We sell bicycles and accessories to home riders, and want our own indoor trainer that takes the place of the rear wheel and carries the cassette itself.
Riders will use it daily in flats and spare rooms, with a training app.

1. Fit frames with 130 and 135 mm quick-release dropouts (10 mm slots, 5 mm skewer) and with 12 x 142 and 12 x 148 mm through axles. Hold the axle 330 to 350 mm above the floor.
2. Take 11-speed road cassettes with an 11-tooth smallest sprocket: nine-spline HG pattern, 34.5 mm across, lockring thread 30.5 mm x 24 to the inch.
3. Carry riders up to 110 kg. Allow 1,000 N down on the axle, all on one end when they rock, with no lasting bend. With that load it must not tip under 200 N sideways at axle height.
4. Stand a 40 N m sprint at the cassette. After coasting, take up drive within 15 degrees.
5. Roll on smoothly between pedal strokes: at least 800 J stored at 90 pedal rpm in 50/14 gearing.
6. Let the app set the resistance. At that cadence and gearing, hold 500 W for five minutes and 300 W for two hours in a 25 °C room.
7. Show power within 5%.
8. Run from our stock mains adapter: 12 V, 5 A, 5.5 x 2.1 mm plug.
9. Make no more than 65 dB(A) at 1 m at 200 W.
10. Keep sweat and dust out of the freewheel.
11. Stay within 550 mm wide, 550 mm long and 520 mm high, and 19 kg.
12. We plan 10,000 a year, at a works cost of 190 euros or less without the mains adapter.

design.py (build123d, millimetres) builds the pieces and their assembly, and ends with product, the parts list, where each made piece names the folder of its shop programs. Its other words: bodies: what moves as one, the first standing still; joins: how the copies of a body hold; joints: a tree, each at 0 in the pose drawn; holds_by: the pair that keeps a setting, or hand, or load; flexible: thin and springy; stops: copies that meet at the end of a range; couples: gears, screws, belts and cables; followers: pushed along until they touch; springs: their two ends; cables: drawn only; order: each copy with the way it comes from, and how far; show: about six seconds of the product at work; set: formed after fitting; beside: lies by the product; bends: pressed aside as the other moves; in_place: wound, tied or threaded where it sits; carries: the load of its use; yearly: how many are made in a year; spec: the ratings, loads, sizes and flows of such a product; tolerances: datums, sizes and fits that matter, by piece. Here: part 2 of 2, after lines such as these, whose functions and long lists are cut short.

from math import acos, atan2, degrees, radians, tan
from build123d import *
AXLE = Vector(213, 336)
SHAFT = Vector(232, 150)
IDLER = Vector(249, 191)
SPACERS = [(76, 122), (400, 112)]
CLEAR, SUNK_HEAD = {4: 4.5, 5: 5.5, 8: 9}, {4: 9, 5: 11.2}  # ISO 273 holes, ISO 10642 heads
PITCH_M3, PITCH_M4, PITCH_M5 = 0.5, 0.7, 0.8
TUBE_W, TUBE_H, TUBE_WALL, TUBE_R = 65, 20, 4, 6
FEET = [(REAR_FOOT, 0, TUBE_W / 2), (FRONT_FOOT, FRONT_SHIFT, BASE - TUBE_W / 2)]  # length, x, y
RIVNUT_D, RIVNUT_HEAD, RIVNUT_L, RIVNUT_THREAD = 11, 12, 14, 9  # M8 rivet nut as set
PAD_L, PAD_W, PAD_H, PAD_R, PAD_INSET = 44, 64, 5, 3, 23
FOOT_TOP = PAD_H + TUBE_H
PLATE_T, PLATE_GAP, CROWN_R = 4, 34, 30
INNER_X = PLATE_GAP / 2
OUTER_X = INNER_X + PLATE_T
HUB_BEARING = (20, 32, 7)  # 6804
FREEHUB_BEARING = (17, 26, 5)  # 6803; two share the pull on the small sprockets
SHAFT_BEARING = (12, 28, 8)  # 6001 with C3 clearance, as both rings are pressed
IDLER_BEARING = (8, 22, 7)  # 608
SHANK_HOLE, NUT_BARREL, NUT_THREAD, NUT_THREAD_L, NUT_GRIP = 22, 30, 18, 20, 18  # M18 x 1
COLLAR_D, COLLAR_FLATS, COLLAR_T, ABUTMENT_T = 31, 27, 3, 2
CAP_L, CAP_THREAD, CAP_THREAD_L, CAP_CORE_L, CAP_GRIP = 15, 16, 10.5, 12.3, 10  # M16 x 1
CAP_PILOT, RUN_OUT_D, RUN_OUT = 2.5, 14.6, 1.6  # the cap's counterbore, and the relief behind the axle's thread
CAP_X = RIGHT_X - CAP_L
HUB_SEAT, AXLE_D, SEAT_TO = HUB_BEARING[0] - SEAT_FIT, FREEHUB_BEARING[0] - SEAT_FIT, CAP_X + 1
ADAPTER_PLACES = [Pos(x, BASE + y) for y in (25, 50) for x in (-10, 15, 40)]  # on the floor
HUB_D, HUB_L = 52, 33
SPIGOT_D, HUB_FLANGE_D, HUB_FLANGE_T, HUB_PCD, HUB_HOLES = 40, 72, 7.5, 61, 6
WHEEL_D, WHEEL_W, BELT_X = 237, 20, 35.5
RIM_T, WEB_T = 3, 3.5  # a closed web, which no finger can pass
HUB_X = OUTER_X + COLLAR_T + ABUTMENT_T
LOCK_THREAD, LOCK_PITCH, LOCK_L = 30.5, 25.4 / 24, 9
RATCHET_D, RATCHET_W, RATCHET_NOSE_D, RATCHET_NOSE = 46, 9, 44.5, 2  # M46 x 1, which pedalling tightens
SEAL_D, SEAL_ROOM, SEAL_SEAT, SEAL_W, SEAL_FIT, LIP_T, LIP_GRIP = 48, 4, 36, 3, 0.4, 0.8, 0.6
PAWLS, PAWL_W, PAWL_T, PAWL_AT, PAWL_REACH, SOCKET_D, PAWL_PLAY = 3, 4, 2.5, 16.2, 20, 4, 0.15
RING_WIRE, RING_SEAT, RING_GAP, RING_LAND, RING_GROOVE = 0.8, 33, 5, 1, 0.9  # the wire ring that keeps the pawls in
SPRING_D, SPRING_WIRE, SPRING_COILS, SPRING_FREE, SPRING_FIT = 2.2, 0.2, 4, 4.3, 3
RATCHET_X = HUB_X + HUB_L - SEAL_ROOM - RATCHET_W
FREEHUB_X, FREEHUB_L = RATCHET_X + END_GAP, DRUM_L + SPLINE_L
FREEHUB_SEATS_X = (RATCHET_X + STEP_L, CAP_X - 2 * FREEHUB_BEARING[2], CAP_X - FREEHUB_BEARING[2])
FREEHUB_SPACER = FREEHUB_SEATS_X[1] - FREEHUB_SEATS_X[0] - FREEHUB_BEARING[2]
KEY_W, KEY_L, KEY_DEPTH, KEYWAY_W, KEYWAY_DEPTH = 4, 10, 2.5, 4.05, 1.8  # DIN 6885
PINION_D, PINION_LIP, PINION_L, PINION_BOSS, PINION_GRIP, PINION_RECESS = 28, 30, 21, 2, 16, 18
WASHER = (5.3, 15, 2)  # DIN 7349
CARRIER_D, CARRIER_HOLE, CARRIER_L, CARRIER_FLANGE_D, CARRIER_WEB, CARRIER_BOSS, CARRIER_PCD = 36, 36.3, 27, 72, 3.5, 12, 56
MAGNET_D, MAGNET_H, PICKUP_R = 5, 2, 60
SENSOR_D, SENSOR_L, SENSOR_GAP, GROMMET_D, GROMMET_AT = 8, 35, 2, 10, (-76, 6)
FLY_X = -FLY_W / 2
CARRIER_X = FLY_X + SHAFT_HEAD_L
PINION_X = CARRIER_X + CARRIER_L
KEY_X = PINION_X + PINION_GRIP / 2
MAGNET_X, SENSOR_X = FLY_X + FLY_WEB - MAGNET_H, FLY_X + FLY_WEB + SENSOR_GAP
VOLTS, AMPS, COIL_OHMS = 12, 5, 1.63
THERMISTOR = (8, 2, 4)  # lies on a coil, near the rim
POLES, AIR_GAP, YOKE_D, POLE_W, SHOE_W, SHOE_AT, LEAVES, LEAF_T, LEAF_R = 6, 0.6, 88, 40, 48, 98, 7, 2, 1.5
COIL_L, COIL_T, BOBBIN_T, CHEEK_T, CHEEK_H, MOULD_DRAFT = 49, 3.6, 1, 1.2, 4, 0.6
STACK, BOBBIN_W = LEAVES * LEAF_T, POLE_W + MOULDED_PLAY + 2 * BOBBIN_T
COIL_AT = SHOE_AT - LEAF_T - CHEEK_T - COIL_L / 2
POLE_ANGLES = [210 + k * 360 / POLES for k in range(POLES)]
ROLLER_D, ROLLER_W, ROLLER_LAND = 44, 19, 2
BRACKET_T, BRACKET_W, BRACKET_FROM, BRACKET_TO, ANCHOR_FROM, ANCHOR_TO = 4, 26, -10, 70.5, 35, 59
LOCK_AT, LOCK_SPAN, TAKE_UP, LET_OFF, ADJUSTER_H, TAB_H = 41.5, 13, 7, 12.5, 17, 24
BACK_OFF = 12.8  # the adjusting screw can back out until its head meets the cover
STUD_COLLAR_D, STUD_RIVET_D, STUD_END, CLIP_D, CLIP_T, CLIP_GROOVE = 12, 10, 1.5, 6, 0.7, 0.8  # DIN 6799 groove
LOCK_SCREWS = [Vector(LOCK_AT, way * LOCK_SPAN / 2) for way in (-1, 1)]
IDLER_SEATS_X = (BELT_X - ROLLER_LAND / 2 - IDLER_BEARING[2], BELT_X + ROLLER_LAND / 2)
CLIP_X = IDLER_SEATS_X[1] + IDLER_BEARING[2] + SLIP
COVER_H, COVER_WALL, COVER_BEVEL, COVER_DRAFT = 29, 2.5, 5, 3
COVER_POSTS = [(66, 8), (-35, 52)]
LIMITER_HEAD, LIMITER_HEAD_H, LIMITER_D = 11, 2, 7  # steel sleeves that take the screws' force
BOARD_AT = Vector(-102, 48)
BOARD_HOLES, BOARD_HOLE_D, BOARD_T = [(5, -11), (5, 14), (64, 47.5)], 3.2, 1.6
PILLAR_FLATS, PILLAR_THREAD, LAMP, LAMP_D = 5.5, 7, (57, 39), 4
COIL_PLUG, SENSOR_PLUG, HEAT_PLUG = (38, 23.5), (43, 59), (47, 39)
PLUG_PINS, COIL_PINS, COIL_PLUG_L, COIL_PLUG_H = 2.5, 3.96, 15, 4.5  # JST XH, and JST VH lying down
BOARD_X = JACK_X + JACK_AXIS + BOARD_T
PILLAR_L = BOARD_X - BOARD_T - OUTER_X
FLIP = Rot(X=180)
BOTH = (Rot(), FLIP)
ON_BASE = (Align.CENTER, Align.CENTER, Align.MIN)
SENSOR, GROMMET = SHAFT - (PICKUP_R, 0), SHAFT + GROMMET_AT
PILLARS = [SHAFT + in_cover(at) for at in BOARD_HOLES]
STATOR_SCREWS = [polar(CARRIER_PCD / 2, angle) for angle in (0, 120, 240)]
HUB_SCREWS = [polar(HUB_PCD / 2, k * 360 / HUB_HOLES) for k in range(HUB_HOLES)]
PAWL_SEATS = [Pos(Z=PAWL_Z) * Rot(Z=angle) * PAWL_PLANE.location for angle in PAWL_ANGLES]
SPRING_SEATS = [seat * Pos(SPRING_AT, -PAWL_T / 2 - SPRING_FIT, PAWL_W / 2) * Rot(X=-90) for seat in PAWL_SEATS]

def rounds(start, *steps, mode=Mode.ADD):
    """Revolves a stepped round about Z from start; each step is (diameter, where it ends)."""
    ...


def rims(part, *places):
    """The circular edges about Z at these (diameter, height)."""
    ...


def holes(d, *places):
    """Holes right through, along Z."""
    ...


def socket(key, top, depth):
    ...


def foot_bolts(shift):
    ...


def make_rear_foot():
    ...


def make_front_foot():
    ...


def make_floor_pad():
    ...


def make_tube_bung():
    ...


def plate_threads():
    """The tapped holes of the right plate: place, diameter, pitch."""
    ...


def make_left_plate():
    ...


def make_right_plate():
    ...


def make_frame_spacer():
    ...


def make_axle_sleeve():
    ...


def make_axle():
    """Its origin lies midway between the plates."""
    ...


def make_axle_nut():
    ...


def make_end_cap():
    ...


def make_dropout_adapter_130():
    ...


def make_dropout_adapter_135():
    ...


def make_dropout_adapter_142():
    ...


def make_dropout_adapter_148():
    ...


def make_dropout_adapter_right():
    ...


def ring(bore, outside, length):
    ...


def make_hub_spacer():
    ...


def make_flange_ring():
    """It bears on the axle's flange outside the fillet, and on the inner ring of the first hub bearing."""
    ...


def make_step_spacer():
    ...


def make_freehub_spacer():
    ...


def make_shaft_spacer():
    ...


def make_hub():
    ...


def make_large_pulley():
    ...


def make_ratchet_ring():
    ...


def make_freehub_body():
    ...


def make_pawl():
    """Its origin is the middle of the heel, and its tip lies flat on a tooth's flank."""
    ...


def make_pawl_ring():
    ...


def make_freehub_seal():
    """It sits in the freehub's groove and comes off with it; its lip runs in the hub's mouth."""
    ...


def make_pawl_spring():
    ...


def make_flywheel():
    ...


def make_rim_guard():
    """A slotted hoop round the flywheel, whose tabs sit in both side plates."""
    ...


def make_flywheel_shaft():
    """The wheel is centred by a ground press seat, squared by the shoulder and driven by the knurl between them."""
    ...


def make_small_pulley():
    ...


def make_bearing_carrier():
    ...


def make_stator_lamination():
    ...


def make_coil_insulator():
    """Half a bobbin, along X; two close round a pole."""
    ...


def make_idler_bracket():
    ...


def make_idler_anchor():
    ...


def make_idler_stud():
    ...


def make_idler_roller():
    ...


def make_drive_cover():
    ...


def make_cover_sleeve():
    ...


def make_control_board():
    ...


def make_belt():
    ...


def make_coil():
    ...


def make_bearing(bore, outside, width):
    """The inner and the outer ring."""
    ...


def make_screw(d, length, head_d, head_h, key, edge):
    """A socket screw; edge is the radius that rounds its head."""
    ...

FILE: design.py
def make_button_screw(d, length):
    head_d, head_h, key = {3: (5.7, 1.65, 2), 4: (7.6, 2.2, 2.5), 5: (9.5, 2.75, 3), 8: (14, 4.4, 5)}[d]  # ISO 7380
    with BuildPart() as screw:
        with BuildSketch(Plane.XZ):
            with BuildLine():
                crown, skirt = (0.6 * key, head_h), (head_d / 2, 0.15 * head_h)
                Polyline(crown, (0, head_h), (0, -length), (d / 2, -length), (d / 2, 0), (head_d / 2, 0), skirt)
                RadiusArc(crown, skirt, 0.55 * head_d)
            make_face()
        revolve()
        chamfer(rims(screw, (d, -length)), 0.6)
        socket(key, head_h, 0.6 * head_h)
    return screw.part


def make_sunk_screw(d, length, key):
    with BuildPart() as screw:
        rounds(-length, (d, 0))
        with Locations(FLIP):
            Cone(SUNK_HEAD[d] / 2, 0, SUNK_HEAD[d] / 2, align=ON_BASE)
        socket(key, 0, 0.4 * d)
    return screw.part

def make_rivet_nut():
    with BuildPart() as nut:
        rounds(-RIVNUT_L, (RIVNUT_D, RIVNUT_THREAD - RIVNUT_L), (14, -TUBE_WALL), (RIVNUT_D, 0))
        with Locations(FLIP):
            Cone(RIVNUT_HEAD / 2, RIVNUT_D / 2, (RIVNUT_HEAD - RIVNUT_D) / 2, align=ON_BASE)
        rounds(-RIVNUT_L, (8, RIVNUT_THREAD - RIVNUT_L), (CLEAR[8], 0), mode=Mode.SUBTRACT)
    return nut.part


def make_nut(d, across, height):
    with BuildPart() as nut:
        with BuildSketch():
            RegularPolygon(across / 2, 6, major_radius=False)
        extrude(amount=height)
        holes(d, (0, 0))
    return nut.part


def make_pillar():
    with BuildPart() as pillar:
        add(make_nut(3, PILLAR_FLATS, PILLAR_L))
        rounds(-PLATE_T, (3, PILLAR_L - PILLAR_THREAD))
    return pillar.part


def make_grommet():
    with BuildPart() as grommet:
        rounds(-2, (GROMMET_D + 1.4, 0), (GROMMET_D, PLATE_T), (GROMMET_D + 3, PLATE_T + 2))
        holes(GROMMET_D / 2, (0, 0))
    return grommet.part


def make_key():
    with BuildPart() as key:
        with BuildSketch(Plane.YZ):
            SlotOverall(KEY_L, KEY_W, rotation=90)
        extrude(amount=KEY_W)
    return key.part


def make_clip():
    with BuildPart() as clip:
        with BuildSketch():
            Circle(CLIP_D)
            Circle(CLIP_D / 2, mode=Mode.SUBTRACT)
            Rectangle(CLIP_D, 0.88 * CLIP_D, align=(Align.MIN, Align.CENTER), mode=Mode.SUBTRACT)
        extrude(amount=CLIP_T)
    return clip.part


def side(x, at=(0, 0)):
    """The place of a piece whose Z runs across the trainer."""
    return Plane.YZ.offset(x).location * Pos(Vector(at))


def point(x, at):
    return list(side(x, at).position)


BOARD = side(BOARD_X, SHAFT + BOARD_AT) * FLIP
COILS = [side(CARRIER_X + STACK / 2, SHAFT) * Rot(Z=angle) * Pos(X=COIL_AT) for angle in POLE_ANGLES]
PROBE = COILS[0] * Pos(COIL_L / 2 - THERMISTOR[0], -(BOBBIN_W + THERMISTOR[1]) / 2 - COIL_T)
FREEHUB = side(FREEHUB_X, AXLE)
ADJUSTER = side(OUTER_X + ADJUSTER_H, IDLER + (BRACKET_TO, 0)) * Rot(Y=90)

if __name__ == "__main__":
    pad, rivet_nut, spacer, adapter = make_floor_pad(), make_rivet_nut(), make_frame_spacer(), make_dropout_adapter_130()
    pawl, spring, leaf, insulator, coil = make_pawl(), make_pawl_spring(), make_stator_lamination(), make_coil_insulator(), make_coil()
    m3x6, m5x10, m5x25, m8x16 = (make_button_screw(*size) for size in ((3, 6), (5, 10), (5, 25), (8, 16)))
    spacer_screw, cover_screw = make_sunk_screw(5, 12, 3), make_sunk_screw(4, 35, 2.5)
    bung, limiter, pillar, lock_screw = make_tube_bung(), make_cover_sleeve(), make_pillar(), make_screw(4, 12, 7, 4, 3, 0.4)
    hub_rings, freehub_rings = make_bearing(*HUB_BEARING), make_bearing(*FREEHUB_BEARING)
    shaft_rings, idler_rings = make_bearing(*SHAFT_BEARING), make_bearing(*IDLER_BEARING)
    hub_seats, shaft_seats = (HUB_X, RATCHET_X - HUB_BEARING[2]), (CARRIER_X, PINION_X - SHAFT_BEARING[2])
    bolts = [Pos(x, y + stagger, FOOT_TOP) for _, _, y in FEET for x, stagger in foot_bolts(0)]
    assembly = Compound(children=[
        side(INNER_X) * make_right_plate(),  # Right plate-1
        side(-INNER_X) * make_left_plate(),  # Left plate-1
        Pos(*FEET[0][1:], PAD_H) * make_rear_foot(),  # Rear foot-1
        Pos(*FEET[1][1:], PAD_H) * make_front_foot(),  # Front foot-1
        *[Pos(x + way * (length / 2 - PAD_INSET), y, PAD_H) * pad for length, x, y in FEET for way in (-1, 1)],  # Floor pad
        *[side(x, (y, PAD_H + TUBE_H / 2)) * turn * Pos(Z=-length / 2) * bung for length, x, y in FEET for turn in BOTH],  # Tube bung
        *[at * rivet_nut for at in bolts],  # Rivet nut
        *[at * Pos(Z=PLATE_T) * m8x16 for at in bolts],  # Foot bolt with thread lock
        *[side(-INNER_X, at) * spacer for at in SPACERS],  # Frame spacer
        *[side(0, at) * turn * Pos(Z=OUTER_X) * spacer_screw for turn in BOTH for at in SPACERS],  # Spacer screw with thread lock
        side(-INNER_X, AXLE) * make_axle_sleeve(),  # Axle sleeve-1
        side(-OUTER_X, SHAFT) * make_rim_guard(),  # Rim guard-1
        side(0, AXLE) * make_axle(),  # Axle-1
        side(-OUTER_X, AXLE) * make_axle_nut(),  # Axle nut-1
        side(CAP_X, AXLE) * make_end_cap(),  # End cap-1
        *[at * adapter for at in ADAPTER_PLACES[:2]],  # Dropout adapter 130
        ADAPTER_PLACES[2] * make_dropout_adapter_135(),  # Dropout adapter 135-1
        ADAPTER_PLACES[3] * make_dropout_adapter_142(),  # Dropout adapter 142-1
        ADAPTER_PLACES[4] * make_dropout_adapter_148(),  # Dropout adapter 148-1

        ADAPTER_PLACES[5] * make_dropout_adapter_right(),  # Dropout adapter right-1
        side(OUTER_X + COLLAR_T, AXLE) * make_flange_ring(),  # Flange ring-1
        side(HUB_X, AXLE) * make_hub(),  # Hub-1
        *[side(x, AXLE) * hub_rings[0] for x in hub_seats],  # Hub bearing inner
        *[side(x, AXLE) * hub_rings[1] for x in hub_seats],  # Hub bearing outer
        side(HUB_X + HUB_BEARING[2], AXLE) * make_hub_spacer(),  # Hub spacer-1
        side(RATCHET_X, AXLE) * make_step_spacer(),  # Step spacer-1
        side(BELT_X, AXLE) * make_large_pulley(),  # Large pulley-1
        *[side(BELT_X - WEB_T / 2, AXLE + at) * FLIP * m5x10 for at in HUB_SCREWS],  # Pulley screw with thread lock
        side(RATCHET_X, AXLE) * make_ratchet_ring(),  # Ratchet ring-1
        FREEHUB * Pos(Z=RATCHET_W) * make_freehub_seal(),  # Freehub seal-1
        FREEHUB * make_freehub_body(),  # Freehub body-1
        *[side(x, AXLE) * freehub_rings[0] for x in FREEHUB_SEATS_X],  # Freehub bearing inner
        *[side(x, AXLE) * freehub_rings[1] for x in FREEHUB_SEATS_X],  # Freehub bearing outer
        side(FREEHUB_SEATS_X[1] - FREEHUB_SPACER, AXLE) * make_freehub_spacer(),  # Freehub spacer-1
        *[FREEHUB * seat * pawl for seat in PAWL_SEATS],  # Pawl
        *[FREEHUB * seat * spring for seat in SPRING_SEATS],  # Pawl spring
        FREEHUB * Pos(Z=RING_LAND + RING_GROOVE / 2) * make_pawl_ring(),  # Pawl ring-1
        side(CARRIER_X, SHAFT) * make_bearing_carrier(),  # Bearing carrier-1
        *[side(x, SHAFT) * shaft_rings[0] for x in shaft_seats],  # Shaft bearing inner
        *[side(x, SHAFT) * shaft_rings[1] for x in shaft_seats],  # Shaft bearing outer
        side(CARRIER_X + SHAFT_BEARING[2], SHAFT) * make_shaft_spacer(),  # Shaft spacer-1
        *[side(CARRIER_X + k * LEAF_T, SHAFT) * leaf for k in range(LEAVES)],  # Stator lamination
        *[at * turn * insulator for turn in BOTH for at in COILS],  # Coil insulator
        *[at * coil for at in COILS],  # Brake coil
        PROBE * Box(*THERMISTOR),  # Thermistor-1

        *[side(CARRIER_X, SHAFT + at) * FLIP * m5x25 for at in STATOR_SCREWS],  # Stator screw with thread lock
        side(FLY_X, SHAFT) * make_flywheel(),  # Flywheel-1
        side(FLY_X, SHAFT) * make_flywheel_shaft(),  # Flywheel shaft-1
        side(MAGNET_X, SHAFT + (0, PICKUP_R)) * Cylinder(MAGNET_D / 2, MAGNET_H, align=ON_BASE),  # Magnet-1
        side(SENSOR_X, SENSOR) * Cylinder(SENSOR_D / 2, SENSOR_L, align=ON_BASE),  # Hall sensor-1
        side(OUTER_X, SENSOR) * make_nut(SENSOR_D, 13, 4),  # Sensor nut-1
        side(INNER_X, GROMMET) * make_grommet(),  # Grommet-1
        side(KEY_X, SHAFT + (SHAFT_BEARING[0] / 2 - KEY_DEPTH, 0)) * make_key(),  # Key-1
        side(PINION_X, SHAFT) * make_small_pulley(),  # Small pulley-1
        side(PINION_X + PINION_GRIP, SHAFT) * ring(*WASHER),  # Shaft washer-1
        side(PINION_X + PINION_GRIP + WASHER[2], SHAFT) * m5x10,  # Shaft screw with thread lock-1
        side(OUTER_X, IDLER) * make_idler_bracket(),  # Idler bracket-1
        side(OUTER_X, IDLER) * make_idler_stud(),  # Idler stud-1
        side(BELT_X - ROLLER_W / 2, IDLER) * make_idler_roller(),  # Idler roller-1
        *[side(x, IDLER) * idler_rings[0] for x in IDLER_SEATS_X],  # Idler bearing inner
        *[side(x, IDLER) * idler_rings[1] for x in IDLER_SEATS_X],  # Idler bearing outer
        side(CLIP_X, IDLER) * make_clip(),  # Idler clip-1
        side(OUTER_X + BRACKET_T, IDLER) * make_idler_anchor(),  # Idler anchor-1
        *[side(OUTER_X + 2 * BRACKET_T, IDLER + at) * lock_screw for at in LOCK_SCREWS],  # Lock screw with thread lock
        ADJUSTER * make_button_screw(4, 30),  # Adjusting screw-1
        side(BELT_X) * make_belt(),  # Belt-1
        side(OUTER_X, SHAFT) * make_drive_cover(),  # Drive cover-1
        *[side(OUTER_X, SHAFT + at) * limiter for at in COVER_POSTS],  # Cover sleeve
        *[side(OUTER_X + COVER_H + LIMITER_HEAD_H, SHAFT + at) * cover_screw for at in COVER_POSTS],  # Cover screw
        BOARD * make_control_board(),  # Control board-1
        *[side(OUTER_X, at) * pillar for at in PILLARS],  # Board pillar
        *[side(BOARD_X, at) * m3x6 for at in PILLARS],  # Board screw
    ])


def copies(name, count, first=1):
    return [f"{name}-{k}" for k in range(first, first + count)]


def bearing(name, k):
    return [f"{name} bearing inner-{k}", f"{name} bearing outer-{k}"]


def put(way, travel, *names):
    return {"put": list(names), "from": way, "travel": travel}


def fit_bearings(name, *between):
    return [put(LEFT, 20, *bearing(name, 1)), *[put(RIGHT, 50, tube) for tube in between], put(RIGHT, 25, *bearing(name, 2))]


def thread(male, d, pitch, start, end, at=Vector()):
    return {"male": male, "d": d, "pitch": pitch, "from": [at.X, at.Y, start], "to": [at.X, at.Y, end]}


def wire(d, colour, *stations):
    return {"d": d, "finish": f"{colour} plastic", "through": [["frame", list(at), list(way)] for at, way in stations]}


def coil_end(k, flank, sense):
    """Where a lead meets one flank of a coil, and the way that it runs there."""
    at = COILS[k] * Pos(0, flank * (BOBBIN_W / 2 + COIL_T), COIL_T)
    return at.position, Plane(at).y_dir * flank * sense


def through_grommet(*aside):
    return [(point(x, GROMMET + aside), RIGHT) for x in (INNER_X - 2, OUTER_X + 2)]


def pin(plug, along, ahead=0, high=0, way=(1, 0, 0)):
    """A lead's place on a pin of one of the board's plugs, or before it."""
    return (BOARD * Pos(plug[0] + along, plug[1] + ahead, BOARD_T + high)).position, way


LEFT, RIGHT, UP, DOWN, FRONT, BACK = [-1, 0, 0], [1, 0, 0], [0, 0, 1], [0, 0, -1], [0, 1, 0], [0, -1, 0]
S235, FREE_CUTTING, HEADING = "mild steel S235", "free-cutting steel 11SMnPb30", "cold-heading steel C10C"
CASE_STEEL, BLACK = "case-hardening steel 16MnCr5", "black paint"
ADAPTERS = [f"Dropout adapter {size}" for size in (130, 135, 142, 148, "right")]
MADE = {
    "Right plate": (S235, BLACK), "Left plate": (S235, BLACK), "Rear foot": (S235, BLACK), "Front foot": (S235, BLACK),
    "Floor pad": ("rubber EPDM", "black rubber"), "Tube bung": ("rubber EPDM", "black rubber"),
    "Frame spacer": (HEADING, BLACK), "Axle sleeve": (S235, BLACK), "Rim guard": (S235, BLACK),
    "Axle": ("alloy steel 42CrMo4", "blackened steel"), "Axle nut": (HEADING, BLACK), "End cap": (HEADING, "nickel"),
    "Hub": ("aluminium 6061-T6", "aluminium"), "Hub spacer": (S235, "steel"), "Large pulley": ("aluminium A380", BLACK),
    "Ratchet ring": (CASE_STEEL, "steel"), "Freehub body": (CASE_STEEL, "blackened steel"), "Freehub spacer": (S235, "steel"),
    "Flange ring": (FREE_CUTTING, "steel"), "Step spacer": (FREE_CUTTING, "steel"), "Freehub seal": ("rubber NBR", "black rubber"),
    "Pawl": ("alloy steel 42CrMo4", "steel"), "Pawl spring": ("spring steel", "steel"), "Pawl ring": ("spring steel", "steel"),
    **{name: ("aluminium 6061-T6", "aluminium") for name in ADAPTERS},
    "Bearing carrier": ("aluminium A380", "aluminium"), "Shaft spacer": (S235, "steel"),
    "Stator lamination": ("steel DC01", "blackened steel"), "Coil insulator": ("PA6-GF30", "white plastic"),
    "Flywheel": ("ductile iron", BLACK), "Flywheel shaft": ("steel C45", "blackened steel"),
    "Small pulley": (FREE_CUTTING, "blackened steel"), "Cover sleeve": (HEADING, "blackened steel"),
    "Idler bracket": (S235, "zinc steel"), "Idler anchor": (S235, "zinc steel"), "Idler stud": (HEADING, "steel"),
    "Idler roller": ("aluminium 6061-T6", "aluminium"), "Drive cover": ("ABS", "black plastic"), "Control board": ("FR4", "green plastic"),
}
PIECES = {name: {"folder": name.lower().replace(" ", "_"), "material": material, "finish": finish}
          for name, (material, finish) in MADE.items()}
PIECES["Idler stud"]["set"] = True
PIECES["Pawl ring"]["flexible"] = True
PIECES["Right plate"]["threads"] = [thread(False, d, pitch, 0, PLATE_T, at) for at, d, pitch in plate_threads()]
PIECES["Axle"]["threads"] = [thread(True, NUT_THREAD, 1, NUT_BARREL - NUT_GRIP - OUTER_X, NUT_BARREL - OUTER_X + 1),
                             thread(True, CAP_THREAD, 1, SEAT_TO + RUN_OUT, CAP_X + CAP_GRIP)]
PIECES["Axle nut"]["threads"] = [thread(False, NUT_THREAD, 1, NUT_BARREL - NUT_THREAD_L, NUT_BARREL)]
PIECES["End cap"]["threads"] = [thread(False, CAP_THREAD, 1, CAP_PILOT, CAP_THREAD_L)]
PIECES["Hub"]["threads"] = [thread(False, RATCHET_D, 1, RATCHET_X - HUB_X + RATCHET_NOSE / 2, HUB_L - SEAL_ROOM)]
PIECES["Ratchet ring"]["threads"] = [thread(True, RATCHET_D, 1, RATCHET_NOSE, RATCHET_W)]
BEARINGS = [("Hub", "6804", 2, "Hub-1"), ("Freehub", "6803", 3, "Freehub body-1"),
            ("Shaft", "6001 C3", 2, "Bearing carrier-1"), ("Idler", "608", 2, "Idler roller-1")]
HOUSING_ENDS = {"Hub": RATCHET_X - HUB_X, "Freehub body": FREEHUB_L - LOCK_L, "Bearing carrier": CARRIER_L, "Idler roller": ROLLER_W}
ADAPTER_SET = [*[f"{name}-1" for name in ADAPTERS], "Dropout adapter 130-2"]

product = {
    "name": "Direct-drive bicycle trainer",
    "yearly": 10000,
    "pieces": {
        **PIECES,
        **{f"{name} bearing {part}": {"bought": f"BEARING {size}", "material": "bearing steel 100Cr6", "finish": "steel"}
           for name, size, _, _ in BEARINGS for part in ("inner", "outer")},
        "Foot bolt with thread lock": {"bought": "ISO7380 M8x16", "finish": "blackened steel"},
        "Spacer screw with thread lock": {"bought": "ISO10642 M5x12", "finish": "blackened steel"},
        "Cover screw": {"bought": "ISO10642 M4x35", "finish": "blackened steel"},
        "Pulley screw with thread lock": {"bought": "ISO7380 M5x10"},
        "Shaft screw with thread lock": {"bought": "ISO7380 M5x10"},
        "Lock screw with thread lock": {"bought": "ISO4762 M4x12"},
        "Adjusting screw": {"bought": "ISO7380 M4x30"},
        "Stator screw with thread lock": {"bought": "ISO7380 M5x25"},
        "Board screw": {"bought": "ISO7380 M3x6"},
        "Board pillar": {"bought": "hexagon standoff M3 x 15 + 4, male and female", "material": "brass", "finish": "nickel",
                         "threads": [thread(True, 3, PITCH_M3, 0, -PLATE_T),
                                     thread(False, 3, PITCH_M3, PILLAR_L, PILLAR_L - PILLAR_THREAD)]},
        "Sensor nut": {"bought": "ISO4035 M8x1"},
        "Idler clip": {"bought": "DIN6799 6", "flexible": True},
        "Magnet": {"bought": "samarium-cobalt magnet 5 x 2, for use to 250 C", "material": "samarium cobalt",
                   "finish": "nickel", "grams": 0.3},
        "Shaft washer": {"bought": "heavy washer DIN 7349, 5.3 x 15 x 2", "material": "steel", "finish": "zinc steel"},
        "Key": {"bought": "parallel key DIN 6885 A 4 x 4 x 10", "material": "steel", "finish": "steel"},
        "Rivet nut": {"bought": "countersunk rivet nut M8", "material": "steel", "finish": "zinc steel", "set": True,
                      "threads": [thread(False, 8, 1.25, RIVNUT_THREAD - RIVNUT_L, -RIVNUT_L)]},
        "Grommet": {"bought": "cable grommet for a 10 mm hole", "material": "rubber EPDM", "finish": "black rubber"},
        "Belt": {"bought": "ribbed belt 7 PJ 889", "material": "rubber EPDM", "finish": "black rubber"},
        # only the wire is bought, and is wound on the poles
        "Brake coil": {"bought": "coil of enamelled copper wire 1.12 mm, class H, 123 turns, 2 V 9 W",
                       "material": "copper", "finish": "copper", "grams": 140},
        "Thermistor": {"bought": "NTC thermistor 10k with leads, for use to 200 C", "material": "epoxy", "finish": "black plastic"},
        "Hall sensor": {"bought": "Hall sensor M8x1 x 35, 5 to 24 V, open collector, for use to 150 C", "material": "brass",
                        "finish": "nickel", "grams": 10, "threads": [thread(True, SENSOR_D, 1, 0, SENSOR_L)]},
    },
    "bodies": {
        "frame": ["Right plate-1"],
        "pulley": ["Hub-1", "Large pulley-1", "Ratchet ring-1", *copies("Hub bearing outer", 2),
                   *copies("Pulley screw with thread lock", HUB_HOLES)],
        "freehub": ["Freehub body-1", "Freehub seal-1", "Pawl ring-1", *copies("Freehub bearing outer", 3), *copies("Pawl spring", PAWLS)],
        **{name.lower(): [name] for name in copies("Pawl", PAWLS)},
        "flywheel": ["Flywheel-1", "Flywheel shaft-1", "Magnet-1", "Key-1", "Small pulley-1", "Shaft washer-1",
                     "Shaft screw with thread lock-1", "Shaft spacer-1", *copies("Shaft bearing inner", 2)],
        "bracket": ["Idler bracket-1", "Idler stud-1", "Idler clip-1", *copies("Idler bearing inner", 2)],
        "adjuster": ["Adjusting screw-1"],
        "idler": ["Idler roller-1", *copies("Idler bearing outer", 2)],
    },
    "joins": [
        *[[f"{name}-{k}", f"{end} foot-1", join] for k, end in enumerate(("Rear", "Rear", "Front", "Front"), 1)
          for name, join in (("Floor pad", "snap"), ("Rivet nut", "crimp"), ("Tube bung", "press"))],
        *[[outer, housing, "press"] for name, _, count, housing in BEARINGS for outer in copies(f"{name} bearing outer", count)],
        *[[inner, "Flywheel shaft-1", "press"] for inner in copies("Shaft bearing inner", 2)],
        ["Pawl ring-1", "Freehub body-1", "snap"], ["Freehub seal-1", "Freehub body-1", "snap"],
        ["Flywheel shaft-1", "Flywheel-1", "press"], ["Magnet-1", "Flywheel-1", "glue"],  # heat-cured epoxy
        ["Idler stud-1", "Idler bracket-1", "stake"], ["Grommet-1", "Right plate-1", "snap"],
        # the glue is the varnish that the wound stator is dipped in
        ["Thermistor-1", "Brake coil-1", "glue"],
        *[[half, f"Stator lamination-{LEAVES if k < POLES else 1}", "glue"] for k, half in enumerate(copies("Coil insulator", 2 * POLES))],
        *[[f"Brake coil-{k % POLES + 1}", half, "glue"] for k, half in enumerate(copies("Coil insulator", 2 * POLES))],
    ],
    "joints": [
        # the chain drives the freehub, whose pawls take the pulley along; the freewheel turns one way only
        {"name": "pedal", "type": "hinge", "on": "frame", "moves": "pulley", "at": point(BELT_X, AXLE), "axis": LEFT},
        {"name": "freewheel", "type": "hinge", "on": "pulley", "moves": "freehub", "at": point(FREEHUB_X, AXLE), "axis": RIGHT,
         "holds_by": ["Pawl-1", "Ratchet ring-1"]},
        *[{"name": name, "type": "hinge", "on": "freehub", "moves": name, "at": list((FREEHUB * seat * Pos(Z=PAWL_W / 2)).position),
           "axis": RIGHT, "range": [-18, 0]} for name, seat in zip(copies("pawl", PAWLS), PAWL_SEATS)],
        {"name": "flywheel", "type": "hinge", "on": "frame", "moves": "flywheel", "at": point(0, SHAFT), "axis": LEFT},
        # these two move only while the lock screws are slack, and the belt then holds the bracket against the screw's head
        {"name": "adjust", "type": "screw", "on": "frame", "moves": "adjuster", "at": list(ADJUSTER.position), "axis": BACK,
         "pitch": PITCH_M4, "range": [round(360 * way / PITCH_M4) for way in (-BACK_OFF, TAKE_UP)]},
        {"name": "tension", "type": "slide", "on": "frame", "moves": "bracket", "at": point(OUTER_X, IDLER + (LOCK_AT, 0)), "axis": BACK,
         "range": [-LET_OFF, TAKE_UP], "holds_by": ["Idler anchor-1", "Idler bracket-1"]},
        {"name": "idler", "type": "hinge", "on": "bracket", "moves": "idler", "at": point(BELT_X, IDLER), "axis": LEFT},
    ],
    "stops": [{"joint": "tension", "at": end, "between": ["Idler bracket-1", "Lock screw with thread lock-1"]}
              for end in (-LET_OFF, TAKE_UP)],
    "bends": [["Belt-1", "Idler roller-1"]],
    "couples": [
        {"follows": "flywheel", "drive": "pedal", "between": ["Small pulley-1", "Large pulley-1"], "belt": "Belt-1"},
        {"follows": "idler", "drive": "pedal", "between": ["Idler roller-1", "Large pulley-1"], "belt": "Belt-1", "crossed": True},
    ],
    "followers": [
        *[{"joint": name.lower(), "between": [name, "Ratchet ring-1"], "toward": 1} for name in copies("Pawl", PAWLS)],
        {"joint": "tension", "between": ["Idler bracket-1", "Adjusting screw-1"], "toward": -1},
    ],
    "springs": [{"copy": f"Pawl spring-{k}", "from": ["freehub", list((FREEHUB * seat).position)],
                 "to": [f"pawl-{k}", list((FREEHUB * seat * Pos(Z=SPRING_FIT)).position)]} for k, seat in enumerate(SPRING_SEATS, 1)],
    "cables": [
        *[wire(1.8, "red", coil_end(k, 1, 1), coil_end(k + 1, -1, -1)) for k in range(POLES - 1)],
        # all leads come through the plate under the board, and are too short to reach the wall of its bay
        *[wire(1.8, colour, coil_end(-k, flank, 1), *through_grommet(0, flank),
               pin(COIL_PLUG, -k * COIL_PINS, COIL_PLUG_L, COIL_PLUG_H, UP))
          for k, (colour, flank) in enumerate((("black", -1), ("red", 1)))],
        *[wire(1, "white", ((PROBE * Pos(0, -THERMISTOR[1] / 2, way)).position, UP), *through_grommet(1.5 * way, 0),
               pin(HEAT_PLUG, k * PLUG_PINS)) for k, way in enumerate((-1, 1))],
        *[wire(1, colour, (point(SENSOR_X + SENSOR_L, SENSOR + (1.5 * (k - 1), 0)), RIGHT), pin(SENSOR_PLUG, k * PLUG_PINS))
          for k, colour in enumerate(("brown", "black", "blue"))],
    ],
    "order": [
        {"put": ["Right plate-1"]},
        put(RIGHT, 10, "Grommet-1"),
        {"group": "carrier", "steps": [{"put": ["Bearing carrier-1"]}, *fit_bearings("Shaft", "Shaft spacer-1")]},
        put(LEFT, 20, "@carrier"),
        {"group": "stator", "steps": [
            {"put": ["Stator lamination-1"]},
            *[put(RIGHT, 10, name) for name in copies("Stator lamination", LEAVES - 1, 2)],
            put(RIGHT, 15, *copies("Coil insulator", POLES)),
            put(LEFT, 15, *copies("Coil insulator", POLES, POLES + 1)),
            {"put": copies("Brake coil", POLES), "in_place": "wound"},
            put(RIGHT, 20, "Thermistor-1")]},
        put(LEFT, 30, "@stator"),
        put(LEFT, 35, *copies("Stator screw with thread lock", 3)),

        {"group": "rotor", "steps": [{"put": ["Flywheel-1"]}, put(LEFT, 60, "Flywheel shaft-1"), put(RIGHT, 30, "Magnet-1")]},
        put(LEFT, 60, "@rotor"),  # it is balanced first
        put(RIGHT, 50, "Hall sensor-1"),
        put(RIGHT, 25, "Sensor nut-1"),
        {"put": ["Key-1"], "path": [[0, 5, 0], [20, 0, 0]]},
        put(RIGHT, 25, "Small pulley-1"),
        put(RIGHT, 10, "Shaft washer-1"),
        put(RIGHT, 20, "Shaft screw with thread lock-1"),
        put(LEFT, 40, *copies("Frame spacer", 2)),
        put(RIGHT, 45, "Axle-1", *copies("Spacer screw with thread lock", 2)),
        put(LEFT, 40, "Axle sleeve-1"),
        put(LEFT, 50, "Rim guard-1"),
        put(LEFT, 20, "Left plate-1"),
        put(LEFT, 20, "Axle nut-1", *copies("Spacer screw with thread lock", 2, 3)),  # the nut takes thread lock and 60 N m
        *[step for end, first in (("Rear", 1), ("Front", 3)) for step in (
            {"group": end, "steps": [
                {"put": [f"{end} foot-1"]}, put(UP, 20, *copies("Rivet nut", 2, first)), put(DOWN, 10, *copies("Floor pad", 2, first)),
                put(LEFT, 15, f"Tube bung-{first}"), put(RIGHT, 15, f"Tube bung-{first + 1}")]},
            put(DOWN, 20, f"@{end}"),
            put(UP, 20, *copies("Foot bolt with thread lock", 2, first)))],
        {"group": "hub", "steps": [
            {"put": ["Hub-1"]}, put(RIGHT, 20, "Ratchet ring-1"), *fit_bearings("Hub", "Hub spacer-1"),
            put(LEFT, 30, "Large pulley-1"), put(LEFT, 25, *copies("Pulley screw with thread lock", HUB_HOLES))]},
        put(RIGHT, 80, "Flange ring-1"),
        put(RIGHT, 80, "@hub"),
        put(RIGHT, 60, "Step spacer-1"),
        {"group": "freehub", "steps": [
            {"put": ["Freehub body-1"]}, *fit_bearings("Freehub", "Freehub spacer-1"), put(RIGHT, 25, *bearing("Freehub", 3)),
            put(LEFT, 15, "Freehub seal-1"),
            *[put(list(Plane(FREEHUB * seat).z_dir), 10, name) for name, seat in zip(copies("Pawl spring", PAWLS), SPRING_SEATS)],
            put(LEFT, 10, *copies("Pawl", PAWLS)), {"put": ["Pawl ring-1"], "in_place": "opened"}]},
        put(RIGHT, 60, "@freehub"),
        put(RIGHT, 50, "End cap-1"),
        {"group": "roller", "steps": [{"put": ["Idler roller-1"]}, *fit_bearings("Idler")]},
        {"group": "idler", "steps": [
            {"put": ["Idler bracket-1"]}, put(RIGHT, 25, "Idler stud-1"), put(RIGHT, 25, "@roller"),
            {"put": ["Idler clip-1"], "path": [[0, -3, 0], [10, 0, 0]]}]},
        put(RIGHT, 30, "@idler"),
        put(RIGHT, 30, "Idler anchor-1"),
        put(RIGHT, 30, *copies("Lock screw with thread lock", 2)),  # they are tightened once the belt is taut
        {"put": ["Belt-1"], "in_place": "wound"},  # the endless belt is slipped over the pulleys with the idler let off
        put(FRONT, 25, "Adjusting screw-1"),
        put(RIGHT, 20, *copies("Board pillar", 3)),
        put(RIGHT, 25, "Control board-1"),  # its leads are plugged in and tucked under it
        put(RIGHT, 15, *copies("Board screw", 3)),
        put(RIGHT, 40, "Drive cover-1"),
        put(RIGHT, 35, *copies("Cover sleeve", 2)),
        put(RIGHT, 40, *copies("Cover screw", 2)),
        put(UP, 40, *ADAPTER_SET),
    ],
    "beside": ADAPTER_SET,
    "show": [
        {"light": True, "seconds": 0.5},
        {"move": {"pedal": 720}, "seconds": 3.5, "steady": True},
        {"move": {"pedal": 1080, "freewheel": 360}, "seconds": 2, "steady": True},  # the rider coasts
    ],
    # JS7 on a seat as drawn is close to N7 on the bearing's size
    "tolerances": {name: {"features": [{"at": [0, 0, z], "size": "JS7"} for z in (3, end - 3)]} for name, end in HOUSING_ENDS.items()},
    "carries": [{"on": ["Axle nut-1", "End cap-1"], "newtons": 1000}],
    "spec": {"volts": VOLTS, "watts": VOLTS * AMPS, "rpm": 2740, "loads": [{"joint": "pedal", "newton_metres": 40}]},  # watts from the adapter
}
